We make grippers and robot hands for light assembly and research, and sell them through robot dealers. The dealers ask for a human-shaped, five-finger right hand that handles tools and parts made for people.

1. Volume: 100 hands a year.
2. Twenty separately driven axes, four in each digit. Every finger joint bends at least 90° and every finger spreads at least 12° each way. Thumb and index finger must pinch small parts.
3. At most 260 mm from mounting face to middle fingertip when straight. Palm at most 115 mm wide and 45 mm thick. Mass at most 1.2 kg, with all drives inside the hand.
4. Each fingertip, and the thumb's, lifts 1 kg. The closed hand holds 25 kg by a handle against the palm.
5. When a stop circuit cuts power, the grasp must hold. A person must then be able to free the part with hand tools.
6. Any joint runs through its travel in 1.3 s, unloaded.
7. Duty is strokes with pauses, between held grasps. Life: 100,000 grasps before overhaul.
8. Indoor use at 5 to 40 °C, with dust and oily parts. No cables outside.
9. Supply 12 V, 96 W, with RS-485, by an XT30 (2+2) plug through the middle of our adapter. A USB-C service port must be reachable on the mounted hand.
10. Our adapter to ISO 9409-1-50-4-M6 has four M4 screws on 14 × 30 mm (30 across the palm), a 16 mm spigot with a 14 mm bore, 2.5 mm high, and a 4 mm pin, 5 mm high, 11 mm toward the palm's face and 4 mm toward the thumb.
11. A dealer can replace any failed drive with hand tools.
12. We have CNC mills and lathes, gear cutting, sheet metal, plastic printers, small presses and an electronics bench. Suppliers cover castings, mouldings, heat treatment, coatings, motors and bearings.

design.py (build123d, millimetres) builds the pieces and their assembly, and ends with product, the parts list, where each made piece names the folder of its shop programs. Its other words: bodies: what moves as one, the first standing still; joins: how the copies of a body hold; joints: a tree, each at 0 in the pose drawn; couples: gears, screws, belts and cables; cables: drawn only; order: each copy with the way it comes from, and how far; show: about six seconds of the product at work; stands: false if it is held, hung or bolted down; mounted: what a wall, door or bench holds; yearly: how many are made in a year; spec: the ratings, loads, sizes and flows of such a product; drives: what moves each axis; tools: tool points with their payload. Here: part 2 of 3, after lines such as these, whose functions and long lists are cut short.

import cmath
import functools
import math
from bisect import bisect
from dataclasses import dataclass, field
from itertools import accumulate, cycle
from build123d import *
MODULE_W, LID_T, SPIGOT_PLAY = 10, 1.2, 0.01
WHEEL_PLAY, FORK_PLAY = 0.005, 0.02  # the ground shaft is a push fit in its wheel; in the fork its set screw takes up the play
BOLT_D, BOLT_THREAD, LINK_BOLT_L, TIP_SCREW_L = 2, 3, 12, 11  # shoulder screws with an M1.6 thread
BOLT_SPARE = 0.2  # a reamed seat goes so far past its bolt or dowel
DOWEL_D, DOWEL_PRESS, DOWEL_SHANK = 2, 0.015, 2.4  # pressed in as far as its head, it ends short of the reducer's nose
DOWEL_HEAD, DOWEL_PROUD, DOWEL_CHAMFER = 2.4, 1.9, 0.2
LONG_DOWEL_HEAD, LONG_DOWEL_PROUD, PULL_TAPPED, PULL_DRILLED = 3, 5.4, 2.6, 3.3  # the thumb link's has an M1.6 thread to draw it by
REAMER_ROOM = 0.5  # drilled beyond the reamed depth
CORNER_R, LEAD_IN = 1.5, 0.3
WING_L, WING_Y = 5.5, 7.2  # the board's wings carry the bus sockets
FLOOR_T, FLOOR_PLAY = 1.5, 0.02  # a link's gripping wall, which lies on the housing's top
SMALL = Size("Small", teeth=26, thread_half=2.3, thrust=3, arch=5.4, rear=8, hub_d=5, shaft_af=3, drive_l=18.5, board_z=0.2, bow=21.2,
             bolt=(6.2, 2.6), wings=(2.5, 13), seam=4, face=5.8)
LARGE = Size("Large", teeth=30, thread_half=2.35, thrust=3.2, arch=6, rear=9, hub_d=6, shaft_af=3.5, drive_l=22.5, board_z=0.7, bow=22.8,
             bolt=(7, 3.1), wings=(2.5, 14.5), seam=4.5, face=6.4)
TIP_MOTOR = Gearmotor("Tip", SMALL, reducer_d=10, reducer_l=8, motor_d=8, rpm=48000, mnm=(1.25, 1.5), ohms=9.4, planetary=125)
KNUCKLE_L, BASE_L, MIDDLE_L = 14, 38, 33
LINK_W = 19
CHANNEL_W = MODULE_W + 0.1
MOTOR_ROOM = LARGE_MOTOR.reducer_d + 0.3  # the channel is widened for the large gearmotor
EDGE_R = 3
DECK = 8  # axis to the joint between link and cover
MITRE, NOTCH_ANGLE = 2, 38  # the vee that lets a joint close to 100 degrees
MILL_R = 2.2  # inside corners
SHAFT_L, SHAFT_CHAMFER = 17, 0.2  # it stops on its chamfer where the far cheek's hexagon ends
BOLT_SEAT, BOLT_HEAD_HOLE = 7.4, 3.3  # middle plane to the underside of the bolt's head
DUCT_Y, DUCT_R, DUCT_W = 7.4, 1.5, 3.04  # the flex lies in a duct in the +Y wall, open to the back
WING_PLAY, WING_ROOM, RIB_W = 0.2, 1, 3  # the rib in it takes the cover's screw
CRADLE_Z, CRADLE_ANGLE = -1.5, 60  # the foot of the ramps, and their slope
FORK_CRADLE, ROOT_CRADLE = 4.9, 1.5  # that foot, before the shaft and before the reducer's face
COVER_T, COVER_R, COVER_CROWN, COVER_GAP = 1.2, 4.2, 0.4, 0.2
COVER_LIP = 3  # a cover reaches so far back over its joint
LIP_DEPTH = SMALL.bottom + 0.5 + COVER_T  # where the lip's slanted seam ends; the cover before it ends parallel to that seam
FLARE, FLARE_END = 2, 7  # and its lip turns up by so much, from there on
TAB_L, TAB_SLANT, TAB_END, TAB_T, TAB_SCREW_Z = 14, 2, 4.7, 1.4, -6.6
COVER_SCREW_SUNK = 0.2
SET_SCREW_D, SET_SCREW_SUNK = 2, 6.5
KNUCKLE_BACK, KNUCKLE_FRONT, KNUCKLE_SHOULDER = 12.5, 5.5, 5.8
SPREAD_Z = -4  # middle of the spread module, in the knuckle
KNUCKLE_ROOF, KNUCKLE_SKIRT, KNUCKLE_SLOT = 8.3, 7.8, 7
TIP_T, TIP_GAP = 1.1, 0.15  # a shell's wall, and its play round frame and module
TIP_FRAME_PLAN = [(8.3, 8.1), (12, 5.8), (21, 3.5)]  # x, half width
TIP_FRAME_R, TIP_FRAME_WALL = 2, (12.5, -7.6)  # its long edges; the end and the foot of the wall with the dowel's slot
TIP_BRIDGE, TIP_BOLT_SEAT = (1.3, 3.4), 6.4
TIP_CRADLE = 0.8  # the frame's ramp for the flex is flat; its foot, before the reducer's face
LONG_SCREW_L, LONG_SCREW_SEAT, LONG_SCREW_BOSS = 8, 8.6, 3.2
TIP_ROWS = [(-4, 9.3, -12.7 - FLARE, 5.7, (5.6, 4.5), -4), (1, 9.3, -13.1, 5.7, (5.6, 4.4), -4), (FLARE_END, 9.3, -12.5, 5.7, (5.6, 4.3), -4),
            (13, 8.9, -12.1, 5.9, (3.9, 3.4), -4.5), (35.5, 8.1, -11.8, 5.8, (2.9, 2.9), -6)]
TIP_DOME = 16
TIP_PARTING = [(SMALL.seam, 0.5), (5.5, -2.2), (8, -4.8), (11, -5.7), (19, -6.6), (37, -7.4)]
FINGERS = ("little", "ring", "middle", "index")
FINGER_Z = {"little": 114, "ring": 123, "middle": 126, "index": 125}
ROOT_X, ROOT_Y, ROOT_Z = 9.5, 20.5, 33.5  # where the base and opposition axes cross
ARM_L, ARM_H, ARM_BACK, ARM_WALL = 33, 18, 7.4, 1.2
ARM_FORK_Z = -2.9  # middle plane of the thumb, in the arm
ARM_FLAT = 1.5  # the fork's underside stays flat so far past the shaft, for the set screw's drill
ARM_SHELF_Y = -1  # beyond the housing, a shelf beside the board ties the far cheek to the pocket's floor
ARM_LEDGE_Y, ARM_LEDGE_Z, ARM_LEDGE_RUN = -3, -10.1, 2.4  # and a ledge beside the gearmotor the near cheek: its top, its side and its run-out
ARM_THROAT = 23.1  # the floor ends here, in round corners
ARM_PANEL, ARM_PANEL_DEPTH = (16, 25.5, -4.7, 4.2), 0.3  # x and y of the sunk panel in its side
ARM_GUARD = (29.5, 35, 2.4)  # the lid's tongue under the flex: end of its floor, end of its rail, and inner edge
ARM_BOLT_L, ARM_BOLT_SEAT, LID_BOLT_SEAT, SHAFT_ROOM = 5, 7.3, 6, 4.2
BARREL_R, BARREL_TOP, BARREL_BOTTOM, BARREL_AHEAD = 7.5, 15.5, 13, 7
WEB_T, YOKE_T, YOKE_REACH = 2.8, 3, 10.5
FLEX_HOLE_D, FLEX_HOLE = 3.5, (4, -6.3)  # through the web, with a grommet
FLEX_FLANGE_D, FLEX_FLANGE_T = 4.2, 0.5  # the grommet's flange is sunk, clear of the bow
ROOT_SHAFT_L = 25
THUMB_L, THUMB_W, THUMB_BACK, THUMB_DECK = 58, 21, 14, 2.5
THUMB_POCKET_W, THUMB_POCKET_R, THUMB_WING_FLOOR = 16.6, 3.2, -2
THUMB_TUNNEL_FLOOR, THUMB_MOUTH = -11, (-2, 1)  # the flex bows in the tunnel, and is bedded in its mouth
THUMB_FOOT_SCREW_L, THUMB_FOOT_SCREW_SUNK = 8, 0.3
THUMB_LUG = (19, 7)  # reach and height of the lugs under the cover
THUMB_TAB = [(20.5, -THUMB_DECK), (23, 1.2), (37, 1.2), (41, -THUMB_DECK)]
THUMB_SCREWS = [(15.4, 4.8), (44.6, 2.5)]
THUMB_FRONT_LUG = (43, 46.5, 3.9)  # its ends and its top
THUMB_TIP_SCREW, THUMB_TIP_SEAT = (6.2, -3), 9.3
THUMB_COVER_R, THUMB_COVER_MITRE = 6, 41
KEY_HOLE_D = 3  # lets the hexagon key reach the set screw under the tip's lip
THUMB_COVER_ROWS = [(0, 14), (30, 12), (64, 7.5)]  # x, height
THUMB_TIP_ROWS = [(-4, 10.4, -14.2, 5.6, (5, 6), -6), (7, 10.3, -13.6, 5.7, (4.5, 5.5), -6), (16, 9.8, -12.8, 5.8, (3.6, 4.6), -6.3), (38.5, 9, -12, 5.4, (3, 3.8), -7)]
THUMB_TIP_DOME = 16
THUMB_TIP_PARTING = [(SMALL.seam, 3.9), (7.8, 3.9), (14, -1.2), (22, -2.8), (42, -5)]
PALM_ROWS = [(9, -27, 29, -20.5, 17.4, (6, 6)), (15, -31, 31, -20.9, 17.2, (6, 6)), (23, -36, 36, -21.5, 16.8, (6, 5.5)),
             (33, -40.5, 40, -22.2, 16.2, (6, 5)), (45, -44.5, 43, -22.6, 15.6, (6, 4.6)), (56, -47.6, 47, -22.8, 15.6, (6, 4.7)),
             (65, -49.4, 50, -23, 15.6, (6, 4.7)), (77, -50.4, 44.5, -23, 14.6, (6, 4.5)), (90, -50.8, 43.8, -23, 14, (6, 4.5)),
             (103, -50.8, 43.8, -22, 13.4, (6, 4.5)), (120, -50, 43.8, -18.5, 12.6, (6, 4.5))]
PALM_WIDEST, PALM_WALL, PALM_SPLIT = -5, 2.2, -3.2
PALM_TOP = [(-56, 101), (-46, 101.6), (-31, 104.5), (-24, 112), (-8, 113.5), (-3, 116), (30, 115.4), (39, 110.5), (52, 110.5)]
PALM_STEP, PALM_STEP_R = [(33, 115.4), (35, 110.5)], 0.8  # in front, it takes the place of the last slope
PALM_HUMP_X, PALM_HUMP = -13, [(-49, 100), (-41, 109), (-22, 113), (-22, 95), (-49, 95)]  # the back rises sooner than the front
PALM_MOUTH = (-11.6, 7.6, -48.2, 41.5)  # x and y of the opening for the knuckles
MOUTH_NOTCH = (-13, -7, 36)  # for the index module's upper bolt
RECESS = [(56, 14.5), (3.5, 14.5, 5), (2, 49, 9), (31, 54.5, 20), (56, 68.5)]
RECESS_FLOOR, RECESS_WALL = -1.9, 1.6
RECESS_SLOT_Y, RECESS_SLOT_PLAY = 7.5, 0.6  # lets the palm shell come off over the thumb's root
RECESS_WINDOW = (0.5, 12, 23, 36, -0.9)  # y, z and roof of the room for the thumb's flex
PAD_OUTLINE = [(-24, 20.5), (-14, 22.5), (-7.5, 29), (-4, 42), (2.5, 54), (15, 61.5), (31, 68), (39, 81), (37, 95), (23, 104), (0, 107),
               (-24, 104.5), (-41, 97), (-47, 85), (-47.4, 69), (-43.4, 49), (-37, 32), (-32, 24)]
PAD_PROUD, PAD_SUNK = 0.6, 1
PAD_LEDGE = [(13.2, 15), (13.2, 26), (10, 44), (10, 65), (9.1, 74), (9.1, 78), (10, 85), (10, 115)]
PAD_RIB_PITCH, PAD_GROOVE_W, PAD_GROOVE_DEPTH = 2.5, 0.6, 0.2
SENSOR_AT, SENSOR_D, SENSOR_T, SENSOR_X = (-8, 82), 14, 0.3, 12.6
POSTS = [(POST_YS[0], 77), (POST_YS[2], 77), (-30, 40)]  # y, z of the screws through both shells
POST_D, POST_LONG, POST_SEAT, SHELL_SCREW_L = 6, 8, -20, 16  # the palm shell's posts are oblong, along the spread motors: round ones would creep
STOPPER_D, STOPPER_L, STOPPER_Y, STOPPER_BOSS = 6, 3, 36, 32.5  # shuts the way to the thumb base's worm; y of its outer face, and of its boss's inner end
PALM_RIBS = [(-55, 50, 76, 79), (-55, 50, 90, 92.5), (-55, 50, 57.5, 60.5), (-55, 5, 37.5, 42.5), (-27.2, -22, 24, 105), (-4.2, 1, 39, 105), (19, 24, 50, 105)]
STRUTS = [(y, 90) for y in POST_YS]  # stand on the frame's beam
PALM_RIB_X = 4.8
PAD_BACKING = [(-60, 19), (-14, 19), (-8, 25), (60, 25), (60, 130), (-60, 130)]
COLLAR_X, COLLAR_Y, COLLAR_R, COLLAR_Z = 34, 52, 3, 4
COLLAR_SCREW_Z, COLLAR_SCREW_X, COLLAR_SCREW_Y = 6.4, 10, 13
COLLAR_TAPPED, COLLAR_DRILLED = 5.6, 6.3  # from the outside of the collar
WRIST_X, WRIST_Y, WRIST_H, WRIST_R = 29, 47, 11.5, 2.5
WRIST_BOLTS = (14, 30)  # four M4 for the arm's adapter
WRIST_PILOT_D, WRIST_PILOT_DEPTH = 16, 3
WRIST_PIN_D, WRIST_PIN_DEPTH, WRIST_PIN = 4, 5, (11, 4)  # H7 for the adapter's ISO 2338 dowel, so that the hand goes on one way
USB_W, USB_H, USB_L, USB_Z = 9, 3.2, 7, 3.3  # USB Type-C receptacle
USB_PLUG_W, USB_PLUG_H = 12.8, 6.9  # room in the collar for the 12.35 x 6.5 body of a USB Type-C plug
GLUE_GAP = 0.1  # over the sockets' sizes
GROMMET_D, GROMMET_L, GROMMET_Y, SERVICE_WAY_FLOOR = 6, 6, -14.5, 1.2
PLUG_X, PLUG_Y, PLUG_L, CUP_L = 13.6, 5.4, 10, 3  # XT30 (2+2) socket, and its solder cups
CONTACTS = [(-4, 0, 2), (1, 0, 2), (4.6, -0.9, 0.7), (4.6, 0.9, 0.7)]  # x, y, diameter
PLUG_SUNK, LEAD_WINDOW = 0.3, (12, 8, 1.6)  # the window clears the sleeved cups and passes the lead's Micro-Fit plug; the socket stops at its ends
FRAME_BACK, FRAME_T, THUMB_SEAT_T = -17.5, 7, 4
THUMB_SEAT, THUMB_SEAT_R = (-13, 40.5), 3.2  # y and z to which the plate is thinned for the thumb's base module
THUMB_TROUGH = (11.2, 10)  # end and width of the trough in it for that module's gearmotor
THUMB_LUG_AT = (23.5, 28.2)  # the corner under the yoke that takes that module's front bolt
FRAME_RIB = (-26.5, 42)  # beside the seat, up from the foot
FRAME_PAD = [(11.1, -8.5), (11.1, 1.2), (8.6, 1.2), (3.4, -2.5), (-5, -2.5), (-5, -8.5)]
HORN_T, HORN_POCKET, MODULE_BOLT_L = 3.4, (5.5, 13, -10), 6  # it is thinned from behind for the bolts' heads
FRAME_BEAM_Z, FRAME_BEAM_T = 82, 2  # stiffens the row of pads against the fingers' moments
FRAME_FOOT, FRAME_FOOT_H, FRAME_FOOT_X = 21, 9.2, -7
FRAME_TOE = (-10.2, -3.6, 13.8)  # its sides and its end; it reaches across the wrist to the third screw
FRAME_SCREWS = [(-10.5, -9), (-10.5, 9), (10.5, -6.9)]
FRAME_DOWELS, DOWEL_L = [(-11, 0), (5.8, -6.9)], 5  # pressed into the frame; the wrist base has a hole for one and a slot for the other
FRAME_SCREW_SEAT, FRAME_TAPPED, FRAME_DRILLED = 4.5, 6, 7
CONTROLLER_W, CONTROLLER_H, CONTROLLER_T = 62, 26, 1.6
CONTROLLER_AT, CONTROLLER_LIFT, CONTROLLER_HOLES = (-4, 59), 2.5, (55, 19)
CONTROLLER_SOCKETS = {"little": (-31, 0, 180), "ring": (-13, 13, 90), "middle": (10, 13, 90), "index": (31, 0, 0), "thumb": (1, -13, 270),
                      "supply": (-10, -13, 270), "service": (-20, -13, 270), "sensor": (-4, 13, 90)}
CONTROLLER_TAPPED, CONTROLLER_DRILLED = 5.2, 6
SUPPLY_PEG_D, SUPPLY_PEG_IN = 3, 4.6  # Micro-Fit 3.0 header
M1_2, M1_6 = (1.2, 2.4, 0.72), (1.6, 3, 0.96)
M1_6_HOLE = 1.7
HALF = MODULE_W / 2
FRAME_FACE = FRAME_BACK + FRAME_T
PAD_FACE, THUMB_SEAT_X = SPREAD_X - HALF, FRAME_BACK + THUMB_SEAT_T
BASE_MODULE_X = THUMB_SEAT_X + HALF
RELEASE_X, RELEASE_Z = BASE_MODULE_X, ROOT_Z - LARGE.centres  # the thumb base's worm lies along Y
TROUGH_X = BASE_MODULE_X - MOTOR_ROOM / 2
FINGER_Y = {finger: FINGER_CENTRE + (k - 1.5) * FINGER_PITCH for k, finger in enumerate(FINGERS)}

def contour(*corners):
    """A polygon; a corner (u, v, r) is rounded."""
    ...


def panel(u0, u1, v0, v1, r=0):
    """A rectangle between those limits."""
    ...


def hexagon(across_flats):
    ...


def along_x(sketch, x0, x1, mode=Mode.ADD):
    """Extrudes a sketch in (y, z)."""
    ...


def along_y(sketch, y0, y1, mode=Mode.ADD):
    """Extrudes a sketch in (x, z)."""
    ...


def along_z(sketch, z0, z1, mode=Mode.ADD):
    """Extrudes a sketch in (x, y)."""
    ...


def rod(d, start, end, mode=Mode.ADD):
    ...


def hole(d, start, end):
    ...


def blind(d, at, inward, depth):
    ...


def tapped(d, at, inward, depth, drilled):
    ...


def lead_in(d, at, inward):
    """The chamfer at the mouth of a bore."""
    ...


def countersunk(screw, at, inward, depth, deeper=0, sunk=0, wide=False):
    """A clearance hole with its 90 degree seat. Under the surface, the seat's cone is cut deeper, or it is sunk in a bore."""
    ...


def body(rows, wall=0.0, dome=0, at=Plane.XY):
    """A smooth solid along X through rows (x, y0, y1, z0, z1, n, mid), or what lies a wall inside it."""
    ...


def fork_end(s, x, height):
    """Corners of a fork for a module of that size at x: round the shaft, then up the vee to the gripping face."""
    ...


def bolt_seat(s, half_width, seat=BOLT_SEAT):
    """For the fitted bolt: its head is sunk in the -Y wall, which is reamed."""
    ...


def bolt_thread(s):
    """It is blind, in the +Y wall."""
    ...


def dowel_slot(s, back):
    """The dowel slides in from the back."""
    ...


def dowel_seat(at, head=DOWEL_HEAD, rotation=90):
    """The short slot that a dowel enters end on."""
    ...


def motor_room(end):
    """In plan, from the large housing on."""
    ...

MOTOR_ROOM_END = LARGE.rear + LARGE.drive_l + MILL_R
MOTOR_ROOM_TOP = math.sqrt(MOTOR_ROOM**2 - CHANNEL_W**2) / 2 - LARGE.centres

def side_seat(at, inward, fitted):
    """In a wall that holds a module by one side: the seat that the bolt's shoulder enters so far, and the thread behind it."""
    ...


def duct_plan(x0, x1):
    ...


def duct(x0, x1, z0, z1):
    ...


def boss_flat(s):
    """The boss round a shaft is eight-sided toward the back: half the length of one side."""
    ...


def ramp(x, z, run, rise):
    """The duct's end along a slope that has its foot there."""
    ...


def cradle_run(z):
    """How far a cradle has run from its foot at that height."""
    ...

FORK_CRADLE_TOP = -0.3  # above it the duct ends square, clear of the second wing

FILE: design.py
def fork_duct(s, start, x, back, roof=None):
    """The room in the +Y cheek in which the flex loops behind the shaft at x. Before it the duct rises to that roof over a cradle;
    without one, the flex is bedded on the cheek's inner face."""
    r, flat, end, cradle, run = s.boss, boss_flat(s), x + 2 * s.cheek, x - FORK_CRADLE, cradle_run(FORK_CRADLE_TOP)
    with BuildPart() as room:
        along_z(duct_plan(start, end), -back, -r)
        along_z(duct_plan(start, x - flat - r - CRADLE_Z), -r, CRADLE_Z)
        along_z(duct_plan(x + r, end), -r, s.cheek)
        add(ramp(x - flat, -r, -r - CRADLE_Z, r + CRADLE_Z))
        add(ramp(x + flat, -r, r - flat, r - flat))
        if roof is not None:
            along_z(duct_plan(start, cradle - run), CRADLE_Z, roof)
            add(ramp(cradle, CRADLE_Z, -run, FORK_CRADLE_TOP - CRADLE_Z))
    return room.part


SET_SCREW_Y = (CHANNEL_W + SHAFT_L) / 4


def shaft_seat(s, middle, inward, mouth, end, length=SHAFT_L):
    """The hexagon for a shaft with that middle, broached from the mouth as far as its stop; the pilot goes on, for a punch."""
    plane = Plane(middle, x_dir=(0, 0, 1) if inward[0] else (1, 0, 0), z_dir=inward)
    extrude(plane.offset(-mouth) * hexagon(s.shaft_af + FORK_PLAY), mouth + length / 2 - SHAFT_CHAMFER, dir=inward, mode=Mode.SUBTRACT)
    blind(s.shaft_af, middle, inward, end)
    lead_in(s.shaft_af + LEAD_IN, Vector(middle) - Vector(inward) * mouth, inward)


def fork_seat(s, x, half_width, back):
    """For the next module's shaft, which comes from -Y, and the set screw that comes up to it from the back."""
    shaft_seat(s, (x, 0, 0), (0, 1, 0), half_width, half_width)
    hole(SET_SCREW_D, (x, -SET_SCREW_Y, -back), (x, -SET_SCREW_Y, 0))
    if back > DECK:
        hole(SET_SCREW_D + 0.2, (x, -SET_SCREW_Y, -back), (x, -SET_SCREW_Y, -SET_SCREW_SUNK))


def tab_x(length):
    return length / 2 + 2


def tab_corners(length, grown=0):
    """The cover's tab, or its recess in the link."""
    x, half = tab_x(length), TAB_L / 2 + grown
    lean = TAB_SLANT / (DECK - TAB_END)
    return [(x + half + lean * 0.5, -DECK - 0.5), (x + half - TAB_SLANT, grown - TAB_END, MILL_R), (x - half + TAB_SLANT, grown - TAB_END, MILL_R), (x - half - lean * 0.5, -DECK - 0.5)]


def finger_link(s, length):
    half, rib, cradle, run = LINK_W / 2, tab_x(length) - RIB_W / 2, s.rear - ROOT_CRADLE, cradle_run(s.duct_roof)
    with BuildPart() as part:
        along_y(contour((s.seam, -DECK), (length + SMALL.cheek, -DECK, 2), *fork_end(SMALL, length, s.face), (s.seam + MITRE, s.face), (s.seam, s.face - MITRE)), -half, half)
        along_x(contour((-half, -DECK), (half, -DECK), (half, s.face, EDGE_R), (-half, s.face, EDGE_R)), 0, length + 5, Mode.INTERSECT)
        along_x(panel(-CHANNEL_W / 2, CHANNEL_W / 2, -DECK, s.face - FLOOR_T), 0, length + 5, Mode.SUBTRACT)
        for side in (-1, 1):
            along_y(contour(*tab_corners(length, COVER_GAP)), side * (half - TAB_T), side * half, Mode.SUBTRACT)
        hole(M1_2[0], (tab_x(length), -half, TAB_SCREW_Z), (tab_x(length), half, TAB_SCREW_Z))
        bolt_seat(s, half)
        bolt_thread(s)
        dowel_slot(s, -DECK)
        if s is LARGE:
            along_z(motor_room(MOTOR_ROOM_END), -DECK, MOTOR_ROOM_TOP, Mode.SUBTRACT)
        duct(0, rib, -DECK, CRADLE_Z)
        duct(cradle + run, rib, CRADLE_Z, s.duct_roof)
        add(ramp(cradle, CRADLE_Z, run, s.duct_roof - CRADLE_Z), mode=Mode.SUBTRACT)
        duct(s.rear + s.wings[0] - WING_ROOM, rib, s.duct_roof, s.wing_roof)
        add(fork_duct(SMALL, rib + RIB_W, length, DECK, s.wing_roof), mode=Mode.SUBTRACT)
        fork_seat(SMALL, length, half, DECK)
    return part.part


def vault(rows, width, radius, wall=0):
    """A loft along X through rounded sections (x, z0, z1), or the room a wall inside it."""
    half = width / 2 - wall
    return Solid.make_loft([(Plane.YZ.offset(x) * panel(-half, half, z0 + wall, z1 - wall, radius - wall)).wire() for x, z0, z1 in rows])


def cover_seat(x, side, half_width, z, wide=False):
    countersunk(M1_2, (x, side * (half_width - COVER_SCREW_SUNK), z), (0, -side, 0), TAB_T, sunk=COVER_SCREW_SUNK, wide=wide)


def link_cover(s, length):
    """The pale back of a link. Its flared lip laps over the cover before it, but it ends square above the knuckle."""
    half, lipped = LINK_W / 2, s is SMALL
    back, far = (s.bottom + 0.4 + COVER_T, LIP_DEPTH) if lipped else [s.centres + MOTOR_ROOM / 2 + COVER_T - COVER_CROWN / 2] * 2

    def depth(x):
        share, flared = (x + 6) / (length + 11), max(0, (FLARE_END - x) / (FLARE_END + COVER_LIP))
        return back + (far - back) * share + 4 * COVER_CROWN * share * (1 - share) + lipped * FLARE * flared**2

    rows = [(x, -depth(x), 5) for x in range(-5, length + 8, 4)]
    end, seam = length + SMALL.cheek, -DECK
    slant = (SMALL.seam + COVER_LIP) / (LIP_DEPTH - DECK)
    root = [(-COVER_LIP, seam - 8), (-COVER_LIP, -far), (s.seam, seam)] if lipped else [(s.seam, seam - 8), (s.seam, seam)]
    with BuildPart() as part:
        add(vault(rows, LINK_W, COVER_R))
        add(vault(rows, LINK_W, COVER_R, COVER_T), mode=Mode.SUBTRACT)
        with BuildSketch() as side:
            add(contour(*root, (end - 0.5, seam), (end - 0.5 - slant * 8, seam - 8)))
            add(contour(*tab_corners(length)))
        along_y(side.sketch, -half - 1, half + 1, Mode.INTERSECT)
        for way in (-1, 1):
            along_y(Pos(tab_x(length), TAB_SCREW_Z) * panel(-3, 3, -1.8, 1.6), way * (half - TAB_T), way * (half - 0.5))
            cover_seat(tab_x(length), way, half, TAB_SCREW_Z)
    return part.part


KNUCKLE_SCREW_Z, KNUCKLE_MIDDLE = KNUCKLE_FRONT - 1.9, (KNUCKLE_FRONT - KNUCKLE_BACK) / 2
KNUCKLE_SCREW_WAY = Vector(1, 0, 0).rotate(Axis.Z, 210)  # square to a flat of the shaft


def make_knuckle():
    """X up from the spread axis, which lies along Z: a fork for the spread module under one for the finger."""
    half, low = LINK_W / 2, SMALL.cheek
    top = KNUCKLE_L + LARGE.cheek
    with BuildPart() as part:
        along_y(contour((-low, -KNUCKLE_BACK), (top, -KNUCKLE_BACK, 2), *fork_end(LARGE, KNUCKLE_L, KNUCKLE_FRONT), (-low, KNUCKLE_FRONT)), -half, half)
        with BuildSketch() as front:
            Circle(low)
            add(panel(KNUCKLE_SHOULDER, top, -half, half))
            away, aside = math.hypot(KNUCKLE_SHOULDER, half), math.atan2(half, KNUCKLE_SHOULDER)
            touch = aside + math.acos(low / away)
            add(contour(*[(x, way * y) for way in (-1, 1) for x, y in ((low * math.cos(touch), low * math.sin(touch)), (KNUCKLE_SHOULDER, half))[::way]]))
        along_z(front.sketch, -KNUCKLE_BACK, KNUCKLE_FRONT, Mode.INTERSECT)
        z0, z1 = SPREAD_Z - CHANNEL_W / 2, SPREAD_Z + CHANNEL_W / 2
        along_x(contour((-half, z0), (KNUCKLE_SKIRT, z0, MILL_R), (KNUCKLE_SKIRT, z1, MILL_R), (-half, z1)), -low, KNUCKLE_ROOF, Mode.SUBTRACT)
        along_x(panel(-CHANNEL_W / 2, CHANNEL_W / 2, -KNUCKLE_BACK, KNUCKLE_FRONT), KNUCKLE_SLOT, top, Mode.SUBTRACT)
        add(fork_duct(LARGE, KNUCKLE_SLOT, KNUCKLE_L, KNUCKLE_BACK), mode=Mode.SUBTRACT)
        fork_seat(LARGE, KNUCKLE_L, half, KNUCKLE_BACK)
        shaft_seat(SMALL, (0, 0, KNUCKLE_MIDDLE), (0, 0, -1), KNUCKLE_FRONT - KNUCKLE_MIDDLE, KNUCKLE_FRONT - KNUCKLE_MIDDLE)
        hole(SET_SCREW_D, Vector(0, 0, KNUCKLE_SCREW_Z) + KNUCKLE_SCREW_WAY * half, (0, 0, KNUCKLE_SCREW_Z))
    return part.part


TIP_FRAME_HALF, TIP_FRAME_TOP = TIP_FRAME_PLAN[0][1], SMALL.face - FLOOR_T
TIP_FRAME_NOTCH = SMALL.rear + DUCT_R


def tip_frame_blank(gap=0):
    """The frame before its underside is milled, or the room that the shells leave for it; they lie on its bridge."""
    half, foot, (step, _), (end, _) = TIP_FRAME_HALF + gap, TIP_FRAME_WALL[1] - gap, TIP_FRAME_PLAN[0], TIP_FRAME_PLAN[-1]
    root, side = SMALL.seam - 10 * gap, [(x + gap, y + gap) for x, y in TIP_FRAME_PLAN]
    with BuildPart() as part:
        along_z(contour((root, half), *side, *[(x, -y) for x, y in reversed(side)], (root, -half)), foot, TIP_FRAME_TOP + gap)
        along_x(contour((-half, foot), (half, foot), *[(way * half, TIP_FRAME_TOP + gap, TIP_FRAME_R + gap) for way in (1, -1)]), 0, end + 1, Mode.INTERSECT)
        along_z(panel(step + gap, end + 1, -half, half), TIP_BRIDGE[1], 10, Mode.SUBTRACT)
    return part.part


def make_tip_frame():
    """Two walls that hold the module as a link's do, and a bridge over its board."""
    s, half, rim, (wall_end, foot) = SMALL, TIP_FRAME_HALF, CHANNEL_W / 2, TIP_FRAME_WALL
    with BuildPart() as part:
        add(tip_frame_blank())
        along_y(contour((s.seam, s.face - MITRE), (s.seam + MITRE, s.face), (s.seam, s.face)), -half, half, Mode.SUBTRACT)
        along_z(panel(0, TIP_FRAME_NOTCH, -rim, rim, DUCT_R), foot, s.face, Mode.SUBTRACT)
        along_z(contour((0, -rim), (wall_end, -rim), (wall_end, -half), (30, -half), (30, half), (TIP_FRAME_NOTCH, half), (TIP_FRAME_NOTCH, rim), (0, rim)),
                foot, TIP_BRIDGE[0], Mode.SUBTRACT)
        cradle = [(s.rear - TIP_CRADLE + cradle_run(z), z) for z in (CRADLE_Z, s.duct_roof)]
        along_y(contour((0, foot), (0, CRADLE_Z), *cradle, (30, s.duct_roof), (30, foot)), 0, half, Mode.SUBTRACT)
        hole(M1_2[0], (THUMB_TIP_SCREW[0], -half, THUMB_TIP_SCREW[1]), (THUMB_TIP_SCREW[0], 0, THUMB_TIP_SCREW[1]))
        bolt_seat(s, half, TIP_BOLT_SEAT)
        hole(M1_6[0], (s.bolt[0], 0, s.bolt[1]), (s.bolt[0], half, s.bolt[1]))
        dowel_slot(s, foot)
    return part.part


@functools.cache
def tip_shell(thumb):
    """A whole tip: hollow, and solid where it lies on the frame."""
    rows, dome = (THUMB_TIP_ROWS, THUMB_TIP_DOME) if thumb else (TIP_ROWS, TIP_DOME)
    rows = [(x, -half, half, back, face, n, mid) for x, half, back, face, n, mid in rows]
    s, back, side, (screw_x, screw_z) = SMALL, -rows[0][3], HALF + TIP_GAP, SMALL.long_screw
    with BuildPart() as room:
        add(body(rows, TIP_T, dome))
        along_z(panel(-5, TIP_FRAME_PLAN[-1][0] + 1, -12, 12), TIP_BRIDGE[1] - 0.6, 8, Mode.SUBTRACT)
        along_y(Pos(screw_x, screw_z) * panel(-LONG_SCREW_BOSS / 2, LONG_SCREW_BOSS / 2, -6, LONG_SCREW_BOSS / 2, 1), side - 0.1, 12, Mode.SUBTRACT)
        add(tip_frame_blank(TIP_GAP))
        if thumb:
            blind(LONG_SCREW_BOSS, (THUMB_TIP_SCREW[0], -TIP_FRAME_HALF - 0.05, THUMB_TIP_SCREW[1]), (0, -1, 0), 3)
        rod(TIP_MOTOR.reducer_d + 2 * TIP_GAP, (s.rear - 1, 0, -s.centres), (s.rear + TIP_MOTOR.reducer_l + TIP_GAP, 0, -s.centres))
        along_x(panel(-side, side - 0.1, -s.bottom - TIP_GAP, 0), -5, s.rear + 2 * TIP_GAP)
        along_x(panel(0, DUCT_Y, -TIP_BRIDGE[0], TIP_BRIDGE[0]), 0, s.rear + s.wings[0] + WING_L + 2 * TIP_GAP)
    with BuildPart() as part:
        add(body(rows, 0, dome))
        add(room.part, mode=Mode.SUBTRACT)
        if thumb:
            root = [(-2.5, -back - 1), (-2.5, -s.bottom + 0.2), (s.seam, -DECK)]
        else:
            root = [(-COVER_LIP, -back - 1), (-COVER_LIP, -LIP_DEPTH), (s.seam, -DECK)]
        along_y(contour(*root, (s.seam, s.face - MITRE), (s.seam + MITRE + 2, s.face + 2), (45, s.face + 2), (45, root[0][1])), -12, 12, Mode.INTERSECT)
        bolt_seat(s, 10, TIP_BOLT_SEAT)
        countersunk(M1_2, (screw_x, LONG_SCREW_SEAT, screw_z), (0, -1, 0), LONG_SCREW_SEAT - HALF, sunk=3)
        if thumb:  # it slides on from the end, past the bolt's head
            along_y(panel(0, s.bolt[0], s.bolt[1] - BOLT_HEAD_HOLE / 2, s.bolt[1] + BOLT_HEAD_HOLE / 2), -12, -TIP_BOLT_SEAT, Mode.SUBTRACT)
            countersunk(M1_2, (THUMB_TIP_SCREW[0], -THUMB_TIP_SEAT, THUMB_TIP_SCREW[1]), (0, 1, 0), 2, sunk=1)
            hole(KEY_HOLE_D, (0, -SET_SCREW_Y, -back - 1), (0, -SET_SCREW_Y, -DECK))
    return part.part


def tip_half(thumb, gripping):
    """The gripping half of a tip, or its back; they are bonded along the parting."""
    parting = THUMB_TIP_PARTING if thumb else TIP_PARTING
    with BuildPart() as part:
        add(tip_shell(thumb))
        along_y(contour((-6, parting[0][1]), *parting, (parting[-1][0], 10), (-6, 10)), -12, 12, Mode.INTERSECT if gripping else Mode.SUBTRACT)
    return part.part


# ---------------------------------------------------------------- thumb
WEB_FRONT = -ARM_BACK - 0.4
YOKE_FRONT = BASE_MODULE_X + CHANNEL_W / 2 - ROOT_X
YOKE_BACK = YOKE_FRONT - CHANNEL_W - YOKE_T
ROOT_GAP = ARM_H / 2 + 0.15
ROOT_SCREW_Z = (ROOT_GAP + BARREL_BOTTOM) / 2
ROOT_SCREW_X = YOKE_BACK + YOKE_T / 2
BASE_SHAFT_X = YOKE_BACK + SHAFT_L / 2 + 0.2


def make_thumb_root():
    """Origin where the two axes cross: a yoke for the base module behind a fork for the opposition module."""
    web, s = WEB_FRONT - WEB_T, LARGE
    with BuildPart() as part:
        nose = BARREL_AHEAD + BARREL_R
        along_z(contour((web, -BARREL_R), (nose, -BARREL_R, BARREL_R - 0.05), (nose, BARREL_R, BARREL_R - 0.05), (web, BARREL_R)), -BARREL_BOTTOM, BARREL_TOP)
        along_y(contour((web, -BARREL_BOTTOM), (nose, -BARREL_BOTTOM), (nose, BARREL_TOP, 5), (web, BARREL_TOP, 3)), -BARREL_R, BARREL_R, Mode.INTERSECT)
        along_y(panel(WEB_FRONT, nose, -ROOT_GAP, ROOT_GAP), -BARREL_R, BARREL_R, Mode.SUBTRACT)
        along_x(contour((-s.cheek, -s.cheek, s.cheek - 0.05), (YOKE_REACH, -s.cheek), (YOKE_REACH, s.cheek), (-s.cheek, s.cheek, s.cheek - 0.05)), YOKE_BACK, web)
        along_y(panel(web, WEB_FRONT, -s.cheek, s.cheek), 0, YOKE_REACH)
        along_y(panel(YOKE_BACK + YOKE_T, YOKE_FRONT, -5, 5), -5, s.arch + 0.5, Mode.SUBTRACT)
        shaft_seat(s, (BASE_SHAFT_X, 0, 0), (1, 0, 0), BASE_SHAFT_X - YOKE_BACK, WEB_FRONT - BASE_SHAFT_X)
        hole(SET_SCREW_D, (ROOT_SCREW_X, YOKE_REACH, 0), (ROOT_SCREW_X, 0, 0))
        hole(SET_SCREW_D + 0.2, (ROOT_SCREW_X, YOKE_REACH, 0), (ROOT_SCREW_X, SET_SCREW_SUNK, 0))
        hole(FLEX_HOLE_D, (web, *FLEX_HOLE), (WEB_FRONT, *FLEX_HOLE))
        blind(FLEX_FLANGE_D, (web, *FLEX_HOLE), (1, 0, 0), FLEX_FLANGE_T)
        shaft_seat(SMALL, (0, 0, 0), (0, 0, -1), BARREL_TOP, BARREL_BOTTOM, ROOT_SHAFT_L)
        hole(SET_SCREW_D, (0, BARREL_R, -ROOT_SCREW_Z), (0, 0, -ROOT_SCREW_Z))
    return part.part


ARM_NEAR, ARM_FAR = ARM_FORK_Z - LINK_W / 2, ARM_FORK_Z + LINK_W / 2
ARM_POCKET_END = ARM_L - LARGE.arch - 0.4
ARM_LID_END = ARM_L - 7
ARM_FORK = Plane((0, 0, ARM_FORK_Z), x_dir=(1, 0, 0), z_dir=(0, -1, 0))  # lies as a link's does


def arm_plan(end):
    return contour((-ARM_BACK, ARM_NEAR, 4.5), (end, ARM_NEAR), (end, ARM_FAR), (-ARM_BACK, ARM_FAR, ARM_FAR))


def make_thumb_arm():
    """Lies as the opposition module does, which puts -Y on top; the fork for the thumb link is turned a quarter."""
    s, half, rim = SMALL, ARM_H / 2, CHANNEL_W / 2
    with BuildPart() as part:
        along_y(arm_plan(ARM_L + LARGE.cheek), -half, HALF)
        side = [(-ARM_BACK, -HALF), (ARM_L + ARM_FLAT, -HALF), (ARM_L + LARGE.cheek, -LARGE.cheek_top + 0.5, 2), *fork_end(LARGE, ARM_L, half), (-ARM_BACK, half)]
        along_z(contour(*[(x, -up, *r) for x, up, *r in side]), ARM_NEAR, ARM_FAR, Mode.INTERSECT)
        near, far, back = ARM_NEAR + ARM_WALL, ARM_FAR - ARM_WALL + 0.1, -s.arch - 0.5
        end, shelf, step = ARM_POCKET_END + 1, ARM_FORK_Z + rim, s.rear + ARM_LEDGE_RUN
        by_shelf = [(end, shelf), (step, shelf), (step, far, MILL_R), (back, far, far), (back, near, MILL_R)]
        along_y(contour((back, near, MILL_R), (end, near, MILL_R), (end, far, MILL_R), (back, far, far)), ARM_SHELF_Y, HALF, Mode.SUBTRACT)
        along_y(contour(*by_shelf, (end, near, MILL_R)), ARM_LEDGE_Y, ARM_SHELF_Y, Mode.SUBTRACT)
        along_y(contour(*by_shelf, (s.rear, near, MILL_R), (step, ARM_LEDGE_Z), (end, ARM_LEDGE_Z, MILL_R)), -HALF, ARM_LEDGE_Y, Mode.SUBTRACT)
        along_y(contour((ARM_THROAT, ARM_LEDGE_Z, MILL_R), (end, ARM_LEDGE_Z, MILL_R), (end, shelf), (ARM_THROAT, shelf, MILL_R)), -half, -HALF, Mode.SUBTRACT)
        along_y(panel(ARM_POCKET_END - 2, 2 * ARM_L, ARM_FORK_Z - rim, ARM_FORK_Z + rim, MILL_R), -half, half, Mode.SUBTRACT)
        add(ARM_FORK * fork_duct(LARGE, ARM_POCKET_END - 2, ARM_L, HALF), mode=Mode.SUBTRACT)
        along_z(panel(*ARM_PANEL, DUCT_R), ARM_NEAR, ARM_NEAR + ARM_PANEL_DEPTH, Mode.SUBTRACT)
        hole(SHAFT_ROOM, (0, -half, 0), (0, 0, 0))
        side_seat((s.bolt[0], -HALF, s.bolt[1]), (0, -1, 0), LINK_BOLT_L - LID_BOLT_SEAT - HALF)
        along_y(dowel_seat(s.dowel), -HALF - DOWEL_PROUD - BOLT_SPARE, -HALF, Mode.SUBTRACT)
        for x, z in s.feet:
            hole(M1_6_HOLE, (x, -half, z), (x, -HALF, z))
            hole(BOLT_HEAD_HOLE, (x, -half, z), (x, -ARM_BOLT_SEAT, z))
        shaft_seat(LARGE, (ARM_L, 0, ARM_FORK_Z), (0, 0, 1), LINK_W / 2, LINK_W / 2)
        hole(SET_SCREW_D, (ARM_L, HALF, ARM_FORK_Z - SET_SCREW_Y), (ARM_L, 0, ARM_FORK_Z - SET_SCREW_Y))
    return part.part


def make_arm_lid():
    """Hollow for the board's wings and for the flex, which comes in at the back and loops round the shaft's boss."""
    s, top, (bolt_x, bolt_z), (screw_x, screw_z), (floor_end, guard_end, guard) = SMALL, ARM_H / 2, SMALL.bolt, SMALL.long_screw, ARM_GUARD
    near, far, back, boss, lug, r = ARM_NEAR + ARM_WALL, ARM_FORK_Z + DUCT_Y, -s.arch - 0.5, SHAFT_ROOM / 2 + 0.8, BOLT_HEAD_HOLE / 2 + 0.8, DUCT_R
    left, right, crest, end = screw_x - LONG_SCREW_BOSS / 2, screw_x + LONG_SCREW_BOSS / 2, screw_z + LONG_SCREW_BOSS / 2, ARM_LID_END - ARM_WALL
    with BuildPart() as part:
        along_y(arm_plan(guard_end), HALF, top)
        along_y(panel(ARM_LID_END, 2 * ARM_L, 2 * ARM_NEAR, guard, r), HALF, top, Mode.SUBTRACT)
        along_y(panel(floor_end, 2 * ARM_L, 2 * ARM_NEAR, far, r), HALF, top, Mode.SUBTRACT)
        along_y(contour((-10, -6), (back, -6), (back, near, MILL_R), (left, near, r), (left, crest, r), (right, crest, r), (right, near, r),
                        (end, near, r), (end, -r), (40, -r), (40, far), (bolt_x + lug, far, r), (bolt_x + lug, bolt_z - lug, lug), (boss + r, bolt_z - lug, r), (boss - 1, -boss, r),
                        (-boss, -boss, boss - 0.05), (-boss, boss, boss - 0.05), (boss - 1, boss, r), (boss - 1, 10), (-10, 10)), HALF, DUCT_Y, Mode.SUBTRACT)
        hole(SHAFT_ROOM, (0, HALF, 0), (0, top, 0))
        hole(BOLT_D, (bolt_x, HALF, bolt_z), (bolt_x, top, bolt_z))
        hole(BOLT_HEAD_HOLE, (bolt_x, LID_BOLT_SEAT, bolt_z), (bolt_x, top, bolt_z))
        countersunk(M1_2, (screw_x, LONG_SCREW_SEAT, screw_z), (0, -1, 0), LONG_SCREW_SEAT - HALF, top - LONG_SCREW_SEAT)
    return part.part


THUMB_END = THUMB_L + SMALL.cheek
THUMB_LEDGE, THUMB_FLOOR, THUMB_FLOOR_END = -LARGE.bottom - 0.05, -LARGE.centres - MOTOR_ROOM / 2, THUMB_L - 8
THUMB_DUCT, THUMB_TUNNEL_END = THUMB_L - 9, LARGE.rear  # where the fork's duct begins, and where the tunnel narrows to a mouth for the flex
THUMB_WING = (LARGE.rear + LARGE.wings[0] - WING_ROOM, THUMB_LUG[0] + 8)


def thumb_parting(grown=0):
    """What the cover takes of the thumb link's sides: all above the deck and its tab."""
    (x0, z0), (x1, z1), (x2, z2), (x3, z3) = THUMB_TAB
    return contour((-5, z0 + grown), (x0 - grown, z0 + grown, MILL_R), (x1 - grown, z1 + grown, 1), (x2 + grown, z2 + grown, 1), (x3 + grown, z3 + grown, MILL_R),
                   (70, z3 + grown), (70, 20), (-5, 20))

def make_thumb_link():
    """A channel that is open toward the gripping side."""
    s, half, (lug, lug_top) = LARGE, THUMB_W / 2, THUMB_LUG
    tab_top, floor, (foot_x, foot_z), (front, front_end, front_top) = THUMB_TAB[1][1], THUMB_FLOOR, s.feet[1], THUMB_FRONT_LUG
    with BuildPart() as part:
        along_y(contour((s.seam, -THUMB_BACK), (THUMB_FLOOR_END, -THUMB_BACK), (THUMB_END - 0.5, -DECK + 0.8, 2), (THUMB_END, 0), *fork_end(SMALL, THUMB_L, SMALL.cheek_top + 1)[:1],
                        (front_end + 1.5, SMALL.cheek_top, MILL_R), (front_end, front_top), (front, front_top), (front - 2, tab_top, MILL_R), (lug + 3, tab_top, MILL_R), (lug - 1, lug_top, 2),
                        (s.seam + lug_top - s.face + MITRE + 2, lug_top), (s.seam, s.face - MITRE - 0.3)), -half, half)
        along_x(contour((-half, 10), (-half, -THUMB_BACK, EDGE_R), (half, -THUMB_BACK, EDGE_R), (half, 10)), 0, 70, Mode.INTERSECT)
        along_z(panel(0, 70, -CHANNEL_W / 2, CHANNEL_W / 2), THUMB_LEDGE, 10, Mode.SUBTRACT)
        along_z(panel(lug, 70, -CHANNEL_W / 2, CHANNEL_W / 2), floor, 10, Mode.SUBTRACT)
        along_z(motor_room(MOTOR_ROOM_END), floor, 10, Mode.SUBTRACT)
        along_z(panel(lug + 2, front - 1, -THUMB_POCKET_W / 2, THUMB_POCKET_W / 2, THUMB_POCKET_R), floor, 10, Mode.SUBTRACT)
        along_z(panel(MOTOR_ROOM_END, THUMB_FLOOR_END + 2, -DUCT_Y, DUCT_Y, THUMB_POCKET_R), floor, 10, Mode.SUBTRACT)
        along_x(panel(DUCT_Y - DUCT_W, DUCT_Y, THUMB_TUNNEL_FLOOR, THUMB_MOUTH[1], DUCT_R - 0.1), 0, THUMB_TUNNEL_END, Mode.SUBTRACT)
        along_x(panel(DUCT_Y - DUCT_W, DUCT_Y, *THUMB_MOUTH, DUCT_R - 0.1), 0, THUMB_WING[0] + DUCT_R, Mode.SUBTRACT)
        duct(*THUMB_WING, THUMB_WING_FLOOR, 10)
        add(fork_duct(SMALL, THUMB_DUCT, THUMB_L, THUMB_BACK, s.duct_roof), mode=Mode.SUBTRACT)
        for side in (-1, 1):
            along_y(thumb_parting(), side * (half - TAB_T), side * half, Mode.SUBTRACT)
        for x, z in THUMB_SCREWS:
            hole(M1_2[0], (x, -half, z), (x, half, z))
        bolt_seat(s, half)
        bolt_thread(s)
        along_y(dowel_seat(s.dowel, LONG_DOWEL_HEAD), -half, 0, Mode.SUBTRACT)
        countersunk(M1_6, (foot_x, THUMB_FOOT_SCREW_SUNK - half, foot_z), (0, 1, 0), half - THUMB_FOOT_SCREW_SUNK, THUMB_FOOT_SCREW_SUNK)
        fork_seat(SMALL, THUMB_L, half - TAB_T, THUMB_BACK)
    return part.part


def make_thumb_cover():
    """The thumb's gripping face. It is solid above the link's lugs, and its sides stand on the link."""
    s, half = LARGE, THUMB_W / 2
    rows = [(x, -12, top) for x, top in THUMB_COVER_ROWS]
    notch, top, lug_top = THUMB_L - SMALL.seam - 0.8, 15, THUMB_LUG[1] + 0.3

    def mitre(z):
        return s.seam + (z - s.face + MITRE) / math.tan(math.radians(THUMB_COVER_MITRE)), z

    with BuildPart() as room:
        add(vault([(x + (x > 40) - (x < 10), z0, z1) for x, z0, z1 in rows], THUMB_W, THUMB_COVER_R, TAB_T - 0.1))
        along_y(contour((0, -6), (70, -6), (70, 6.4), (notch - 4.9, 6.4), (THUMB_LUG[0], lug_top), (0, lug_top)), -half, half, Mode.INTERSECT)
    with BuildPart() as part:
        add(vault(rows, THUMB_W, THUMB_COVER_R))
        along_y(contour((s.seam, -5), (THUMB_END - 0.2, -5), (THUMB_END - 0.2, SMALL.cheek_top, SMALL.cheek_top - 0.05), (notch, SMALL.cheek_top), (notch - 3, 5.2),
                        (notch - 6.5, top), mitre(top), mitre(s.face - MITRE)), -half - 1, half + 1, Mode.INTERSECT)
        add(room.part, mode=Mode.SUBTRACT)
        along_y(thumb_parting(0.1), -half - 1, half + 1, Mode.INTERSECT)
        for x, z in THUMB_SCREWS:
            for way in (-1, 1):
                along_y(Pos(x, z) * panel(-2, 2, -2, 1.5), way * (half - TAB_T), way * (half - 0.5))
                cover_seat(x, way, half, z, wide=True)
    return part.part


# ---------------------------------------------------------------- palm, in the frame of the hand
PALM_Z = PALM_ROWS[0][0]
COLLAR_SCREWS = [((way * COLLAR_X / 2, y, COLLAR_SCREW_Z), (-way, 0, 0)) for way in (1, -1) for y in (-COLLAR_SCREW_Y, COLLAR_SCREW_Y)]
COLLAR_SCREWS += [((x, way * COLLAR_Y / 2, COLLAR_SCREW_Z), (0, -way, 0)) for x in (COLLAR_SCREW_X, -COLLAR_SCREW_X) for way in (-1, 1)]
CONTROLLER_SCREWS = [(CONTROLLER_AT[0] + u * CONTROLLER_HOLES[0] / 2, CONTROLLER_AT[1] + v * CONTROLLER_HOLES[1] / 2) for u in (-1, 1) for v in (-1, 1)]
SPREAD_AXES = [(FINGER_Y[finger], FINGER_Z[finger] - KNUCKLE_L) for finger in FINGERS]


def on_pads(*points):
    """Points (x, z) of the four spread modules, as places on the frame."""
    return [(PAD_FACE, y - v, z - u) for y, z in SPREAD_AXES for u, v in points]


def on_seat(*points):
    """The same for the thumb's base module."""
    return [(THUMB_SEAT_X, ROOT_Y - u, ROOT_Z + v) for u, v in points]


@functools.cache
def palm_body(wall):
    rows = [(z, y0, y1, -front, -back, n, -PALM_WIDEST) for z, y0, y1, back, front, n in PALM_ROWS]
    return body(rows, wall, at=Plane((0, 0, 0), x_dir=(0, 0, 1), z_dir=(-1, 0, 0)))


def palm_limits(inset):
    """What lies between the palm's floor and its stepped top."""
    back = [(y, z - inset, 4) for y, z in PALM_TOP[1:-1]]
    front = back[:-2] + [(y - inset / 2, z - inset, PALM_STEP_R) for y, z in PALM_STEP]
    (y0, z0), (y1, z1) = PALM_TOP[0], PALM_TOP[-1]
    floor = PALM_Z + inset if inset else 0
    hump = [(y + inset / 2, z - inset) for y, z in PALM_HUMP]
    with BuildPart() as part:
        for top, x0, x1 in ((back, -30, PALM_SPLIT), (front, PALM_SPLIT, 30)):
            along_x(contour((y0, floor), (y0, z0 - inset), *top, (y1, z1 - inset), (y1, floor)), x0, x1)
        along_x(contour(hump[0], (*hump[1], 8), *hump[2:]), -30, PALM_HUMP_X - inset)
    return part.part


def pad_outline():
    with BuildSketch() as sketch:
        with BuildLine():
            Spline(*PAD_OUTLINE, periodic=True)
        make_face()
    return sketch.sketch


@functools.cache
def pad_bed():
    """All that lies behind the floor of the pad's seat, and behind its ledge."""
    with BuildPart() as part:
        add(palm_body(PAD_SUNK))
        along_y(contour((0, PAD_LEDGE[0][1]), *PAD_LEDGE, (0, PAD_LEDGE[-1][1])), -60, 60)
    return part.part


@functools.cache
def palm_shell():
    """Both shells in one, before they are parted."""
    with BuildPart() as backing:
        along_x(contour(*PAD_BACKING), PALM_RIB_X, 25)
        add(palm_body(PALM_WALL + PAD_SUNK), mode=Mode.SUBTRACT)
    with BuildPart() as room:
        add(palm_body(PALM_WALL))
        add(backing.part, mode=Mode.SUBTRACT)
        add(palm_limits(PALM_WALL - 0.2), mode=Mode.INTERSECT)
        along_x(offset(contour(*RECESS), RECESS_WALL, kind=Kind.INTERSECTION, mode=Mode.PRIVATE), PALM_SPLIT, 30, Mode.SUBTRACT)
    x0, x1, y0, y1 = PALM_MOUTH
    with BuildPart() as part:
        add(palm_body(0))
        add(palm_limits(0), mode=Mode.INTERSECT)
        add(room.part, mode=Mode.SUBTRACT)
        along_z(panel(-COLLAR_X / 2, COLLAR_X / 2, -COLLAR_Y / 2, COLLAR_Y / 2, COLLAR_R), COLLAR_Z, PALM_Z)
        along_z(panel(-WRIST_X / 2 - 0.15, WRIST_X / 2 + 0.15, -WRIST_Y / 2 - 0.15, WRIST_Y / 2 + 0.15, WRIST_R), COLLAR_Z, WRIST_H + 0.3, Mode.SUBTRACT)
        along_z(panel(x0, x1, y0, y1, 2), PALM_TOP[0][1] - 4, 125, Mode.SUBTRACT)
        along_z(panel(*MOUTH_NOTCH, y1, 0.5), PALM_TOP[0][1], 125, Mode.SUBTRACT)
        along_y(panel(-USB_PLUG_W / 2, USB_PLUG_W / 2, 0, USB_Z + USB_PLUG_H / 2, 1.5), -COLLAR_Y, -WRIST_Y / 4, Mode.SUBTRACT)
        for at, inward in COLLAR_SCREWS:
            countersunk(M1_6, at, inward, 3, wide=True)
    return part.part


def make_palm_shell():
    y, z = SENSOR_AT
    with BuildPart() as pad_seat:
        along_x(pad_outline(), 0, 25)
        add(pad_bed(), mode=Mode.SUBTRACT)
    with BuildPart() as posts:
        for foot, places in ((FRAME_FACE, POSTS), (FRAME_FACE + FRAME_BEAM_T, STRUTS)):
            for at in places:
                along_x(Pos(*at) * panel(-POST_D / 2, POST_D / 2, -POST_LONG / 2, POST_LONG / 2, POST_D / 2 - 0.01), foot, 25)
        rod(SENSOR_D + 3, (SENSOR_X - 2, y, z), (25, y, z))
        for rib in PALM_RIBS:
            along_x(panel(*rib), PALM_RIB_X, 25)
        add(palm_body(PALM_WALL - 0.6), mode=Mode.INTERSECT)
    with BuildPart() as part:
        add(palm_shell())
        along_x(panel(-60, 60, 0, 130), PALM_SPLIT, 30, Mode.INTERSECT)
        add(posts.part)
        along_x(contour(*RECESS), RECESS_FLOOR, 30, Mode.SUBTRACT)
        along_x(panel(RECESS_SLOT_Y, 80, ROOT_Z - BARREL_BOTTOM - RECESS_SLOT_PLAY, ROOT_Z + BARREL_TOP + RECESS_SLOT_PLAY, 4), PALM_SPLIT, 0, Mode.SUBTRACT)
        along_x(panel(*RECESS_WINDOW[:4], 1), PALM_SPLIT, RECESS_WINDOW[4], Mode.SUBTRACT)
        add(pad_seat.part, mode=Mode.SUBTRACT)
        hole(SENSOR_D + 0.6, (SENSOR_X, y, z), (25, y, z))
        along_x(panel(y - 2.5, y + 2.5, z - SENSOR_D / 2 - 2.8, z - SENSOR_D / 2 + 0.6), PALM_RIB_X + 1, 25, Mode.SUBTRACT)  # way for the sensor's plug
        for post_y, post_z in POSTS:
            hole(1.75, (FRAME_FACE, post_y, post_z), (FRAME_FACE + 8.5, post_y, post_z))
    return part.part


def make_back_shell():
    with BuildPart() as posts:
        for y, z in POSTS:
            rod(POST_D + 1.5, (FRAME_BACK, y, z), (-30, y, z))
        rod(STOPPER_D + 3, (RELEASE_X, STOPPER_BOSS, RELEASE_Z), (RELEASE_X, 50, RELEASE_Z))
        add(palm_body(PALM_WALL - 0.6), mode=Mode.INTERSECT)
    with BuildPart() as part:
        add(palm_shell())
        along_x(panel(-60, 60, 0, 130), -30, PALM_SPLIT, Mode.INTERSECT)
        add(posts.part)
        for y, z in POSTS:
            hole(2.5, (FRAME_BACK, y, z), (-30, y, z))
            hole(4.7, (POST_SEAT, y, z), (-30, y, z))
        hole(STOPPER_D, (RELEASE_X, STOPPER_BOSS - 1, RELEASE_Z), (RELEASE_X, 50, RELEASE_Z))
    return part.part


def pad_face():
    """All that lies behind the pad's ribbed face."""
    with BuildPart() as grooves:
        for k in range(9, 43):
            along_x(panel(-60, 60, k * PAD_RIB_PITCH - PAD_GROOVE_W / 2, k * PAD_RIB_PITCH + PAD_GROOVE_W / 2), 0, 25)
        add(palm_body(PAD_GROOVE_DEPTH - PAD_PROUD), mode=Mode.SUBTRACT)
    with BuildPart() as part:
        along_x(pad_outline(), 0, 25)
        add(palm_body(-PAD_PROUD), mode=Mode.INTERSECT)
        add(grooves.part, mode=Mode.SUBTRACT)
    return part.part


def pad_back():
    """All that lies behind the pad, whose stud presses on the sensor."""
    y, z = SENSOR_AT
    with BuildPart() as part:
        add(pad_bed())
        hole(SENSOR_D - 3, (SENSOR_X + SENSOR_T, y, z), (25, y, z))
    return part.part


def make_palm_pad():
    face, back = pad_face(), pad_back()
    with BuildPart() as part:
        add(face)
        add(back, mode=Mode.SUBTRACT)
    return part.part


def make_palm_frame():
    """A plate with a beam and pads for the spread modules, a seat for the thumb, bosses for the controller and a foot for the wrist."""
    pads = [[(y + u, z + v) for u, v in FRAME_PAD] for y, z in SPREAD_AXES]
    little, (index, under) = pads[0][-1][0], (SPREAD_AXES[-1][0] + HORN_POCKET[0], pads[-1][0][1])
    crown = [(index, under, MILL_R), pads[-1][0], *[corner for pad in reversed(pads) for corner in pad[1:-1]]]
    edge, foot, (lug_y, lug_z), (seat_y, seat_z) = ROOT_Y - LARGE.seam - 0.2, WRIST_H + FRAME_FOOT_H, THUMB_LUG_AT, THUMB_SEAT
    trough_end, trough_w = THUMB_TROUGH
    outline = contour((-FRAME_FOOT, WRIST_H), (FRAME_FOOT, WRIST_H), (lug_y, foot), (lug_y, lug_z, 1), (edge, lug_z, MILL_R), (edge, 47, 4.2), (31, 47, 3), (index, 80, 20), *crown,
                      (little, 72, 20), (-34, 36, 20))
    with BuildPart() as part:
        along_x(panel(-60, 60, 0, 130), FRAME_BACK, FRAME_FACE)
        along_x(panel(-60, 60, FRAME_BEAM_Z, 130), FRAME_FACE, FRAME_FACE + FRAME_BEAM_T)
        for pad in pads:
            along_x(contour(*pad), FRAME_FACE, PAD_FACE)
        along_x(panel(FRAME_RIB[0], seat_y, WRIST_H, FRAME_RIB[1]), FRAME_FACE, PAD_FACE)
        along_x(panel(seat_y, seat_y + THUMB_SEAT_R, WRIST_H, foot + THUMB_SEAT_R), FRAME_FACE, PAD_FACE)
        along_x(panel(-60, 60, WRIST_H, foot), FRAME_FACE, FRAME_FOOT_X)
        along_x(panel(*FRAME_TOE[:2], WRIST_H, foot), FRAME_FOOT_X, FRAME_TOE[2])
        along_x(outline, FRAME_BACK, FRAME_TOE[2], Mode.INTERSECT)
        along_x(panel(seat_y, 60, foot, seat_z, THUMB_SEAT_R), THUMB_SEAT_X, FRAME_FOOT_X, Mode.SUBTRACT)
        along_x(Pos(0, ROOT_Z - LARGE.centres) * panel(seat_y, trough_end, -trough_w / 2, trough_w / 2, THUMB_SEAT_R), TROUGH_X, FRAME_FACE, Mode.SUBTRACT)
        for y, z in SPREAD_AXES:
            hole(2 * SMALL.seam, (FRAME_BACK, y, z), (PAD_FACE, y, z))
            along_x(Pos(y, z) * panel(*HORN_POCKET, 10, MILL_R), FRAME_BACK, PAD_FACE - HORN_T, Mode.SUBTRACT)
        for y, z in CONTROLLER_SCREWS:
            rod(5, (FRAME_FACE, y, z), (FRAME_FACE + CONTROLLER_LIFT, y, z))
            tapped(2, (FRAME_FACE + CONTROLLER_LIFT, y, z), (-1, 0, 0), CONTROLLER_TAPPED, CONTROLLER_DRILLED)
        for s, places, shoulder, toward_bolt in ((SMALL, on_pads, LINK_BOLT_L, 0), (LARGE, on_seat, TIP_SCREW_L, 90)):
            for at in places(s.bolt):
                side_seat(at, (-1, 0, 0), shoulder - MODULE_W)
            for x, y, z in places(s.dowel):
                along_x(dowel_seat((y, z), rotation=toward_bolt), x - DOWEL_PROUD - BOLT_SPARE, x, Mode.SUBTRACT)
            for at in places(*s.feet):
                blind(M1_6_HOLE, at, (-1, 0, 0), THUMB_SEAT_T)
        for _, y, z in on_seat(*LARGE.feet):
            hole(BOLT_HEAD_HOLE, (FRAME_BACK, y, z), (THUMB_SEAT_X - HORN_T, y, z))
        for y, z in POSTS:
            hole(2.5, (FRAME_BACK, y, z), (FRAME_FACE, y, z))
        for x, y in FRAME_SCREWS:
            tapped(3, (x, y, WRIST_H), (0, 0, 1), FRAME_TAPPED, FRAME_DRILLED)
        for x, y in FRAME_DOWELS:
            blind(DOWEL_D, (x, y, WRIST_H), (0, 0, 1), DOWEL_L / 2 + BOLT_SPARE + REAMER_ROOM)
    return part.part


def make_wrist_base():
    side, shoulder, (long, wide, corner), (pin, slot) = -WRIST_Y / 2, PLUG_SUNK + PLUG_L, LEAD_WINDOW, FRAME_DOWELS
    with BuildPart() as part:
        along_z(panel(-WRIST_X / 2, WRIST_X / 2, side, -side, WRIST_R), 0, WRIST_H)
        hole(WRIST_PILOT_D, (0, 0, 0), (0, 0, WRIST_PILOT_DEPTH))
        lead_in(WRIST_PILOT_D, (0, 0, 0), (0, 0, 1))
        blind(WRIST_PIN_D, (*WRIST_PIN, 0), (0, 0, 1), WRIST_PIN_DEPTH + REAMER_ROOM)
        lead_in(WRIST_PIN_D, (*WRIST_PIN, 0), (0, 0, 1))
        x, y, w, h = ((size + GLUE_GAP) / 2 for size in (PLUG_X, PLUG_Y, USB_W, USB_H))
        along_z(panel(-x, x, -y, y, MILL_R), 0, shoulder, Mode.SUBTRACT)
        along_z(panel(-long / 2, long / 2, -wide / 2, wide / 2, corner), 0, WRIST_H, Mode.SUBTRACT)
        along_y(panel(-w, w, USB_Z - h, USB_Z + h, h - 0.01), side, side + USB_L, Mode.SUBTRACT)
        hole(GROMMET_D, (0, GROMMET_Y, SERVICE_WAY_FLOOR), (0, GROMMET_Y, WRIST_H))  # way for the service cable
        with GridLocations(*WRIST_BOLTS, 2, 2):
            Hole(4 / 2)
        for at in FRAME_SCREWS:
            hole(3.4, (*at, 0), (*at, WRIST_H))
            hole(6, (*at, 0), (*at, FRAME_SCREW_SEAT))
        blind(DOWEL_D, (*pin, WRIST_H), (0, 0, -1), DOWEL_L / 2 + REAMER_ROOM)
        along_z(dowel_seat(slot, DOWEL_D, math.degrees(math.atan2(slot[1] - pin[1], slot[0] - pin[0]))), WRIST_H - DOWEL_L / 2 - BOLT_SPARE, WRIST_H, Mode.SUBTRACT)
        for at, inward in COLLAR_SCREWS:
            tapped(M1_6[0], at, inward, COLLAR_TAPPED, COLLAR_DRILLED)
    return part.part


def make_controller():
    with BuildPart() as part:
        along_z(panel(-CONTROLLER_W / 2, CONTROLLER_W / 2, -CONTROLLER_H / 2, CONTROLLER_H / 2), 0, CONTROLLER_T)
        with GridLocations(*CONTROLLER_HOLES, 2, 2):
            Hole(1.1)
        u, v, _ = CONTROLLER_SOCKETS["supply"]
        hole(SUPPLY_PEG_D, (u, v + SUPPLY_PEG_IN, 0), (u, v + SUPPLY_PEG_IN, CONTROLLER_T))
    return part.part


def make_supply_socket():
    """XT30 (2+2): two power pins and two for the bus. It is wired and sleeved on the bench, goes in from below, plug first, and is potted in epoxy."""
    with BuildPart() as part:
        along_z(panel(-PLUG_X / 2, PLUG_X / 2, -PLUG_Y / 2, PLUG_Y / 2, MILL_R), 0, PLUG_L)
        along_z(panel(0.5 - PLUG_X / 2, PLUG_X / 2 - 0.5, 0.5 - PLUG_Y / 2, PLUG_Y / 2 - 0.5, MILL_R - 0.5), 0, 6, Mode.SUBTRACT)
        for x, y, d in CONTACTS:
            rod(d, (x, y, 1), (x, y, PLUG_L + CUP_L))
    return part.part


def make_service_socket():
    """USB Type-C receptacle, its mouth at y = 0."""
    with BuildPart() as part:
        along_y(panel(-USB_W / 2, USB_W / 2, -USB_H / 2, USB_H / 2, USB_H / 2 - 0.01), 0, USB_L)
        along_y(panel(-4.17, 4.17, -1.28, 1.28, 1.27), 0, 6.2, Mode.SUBTRACT)
        along_y(panel(-3.35, 3.35, -0.35, 0.35), 1.8, 6.2)
    return part.part
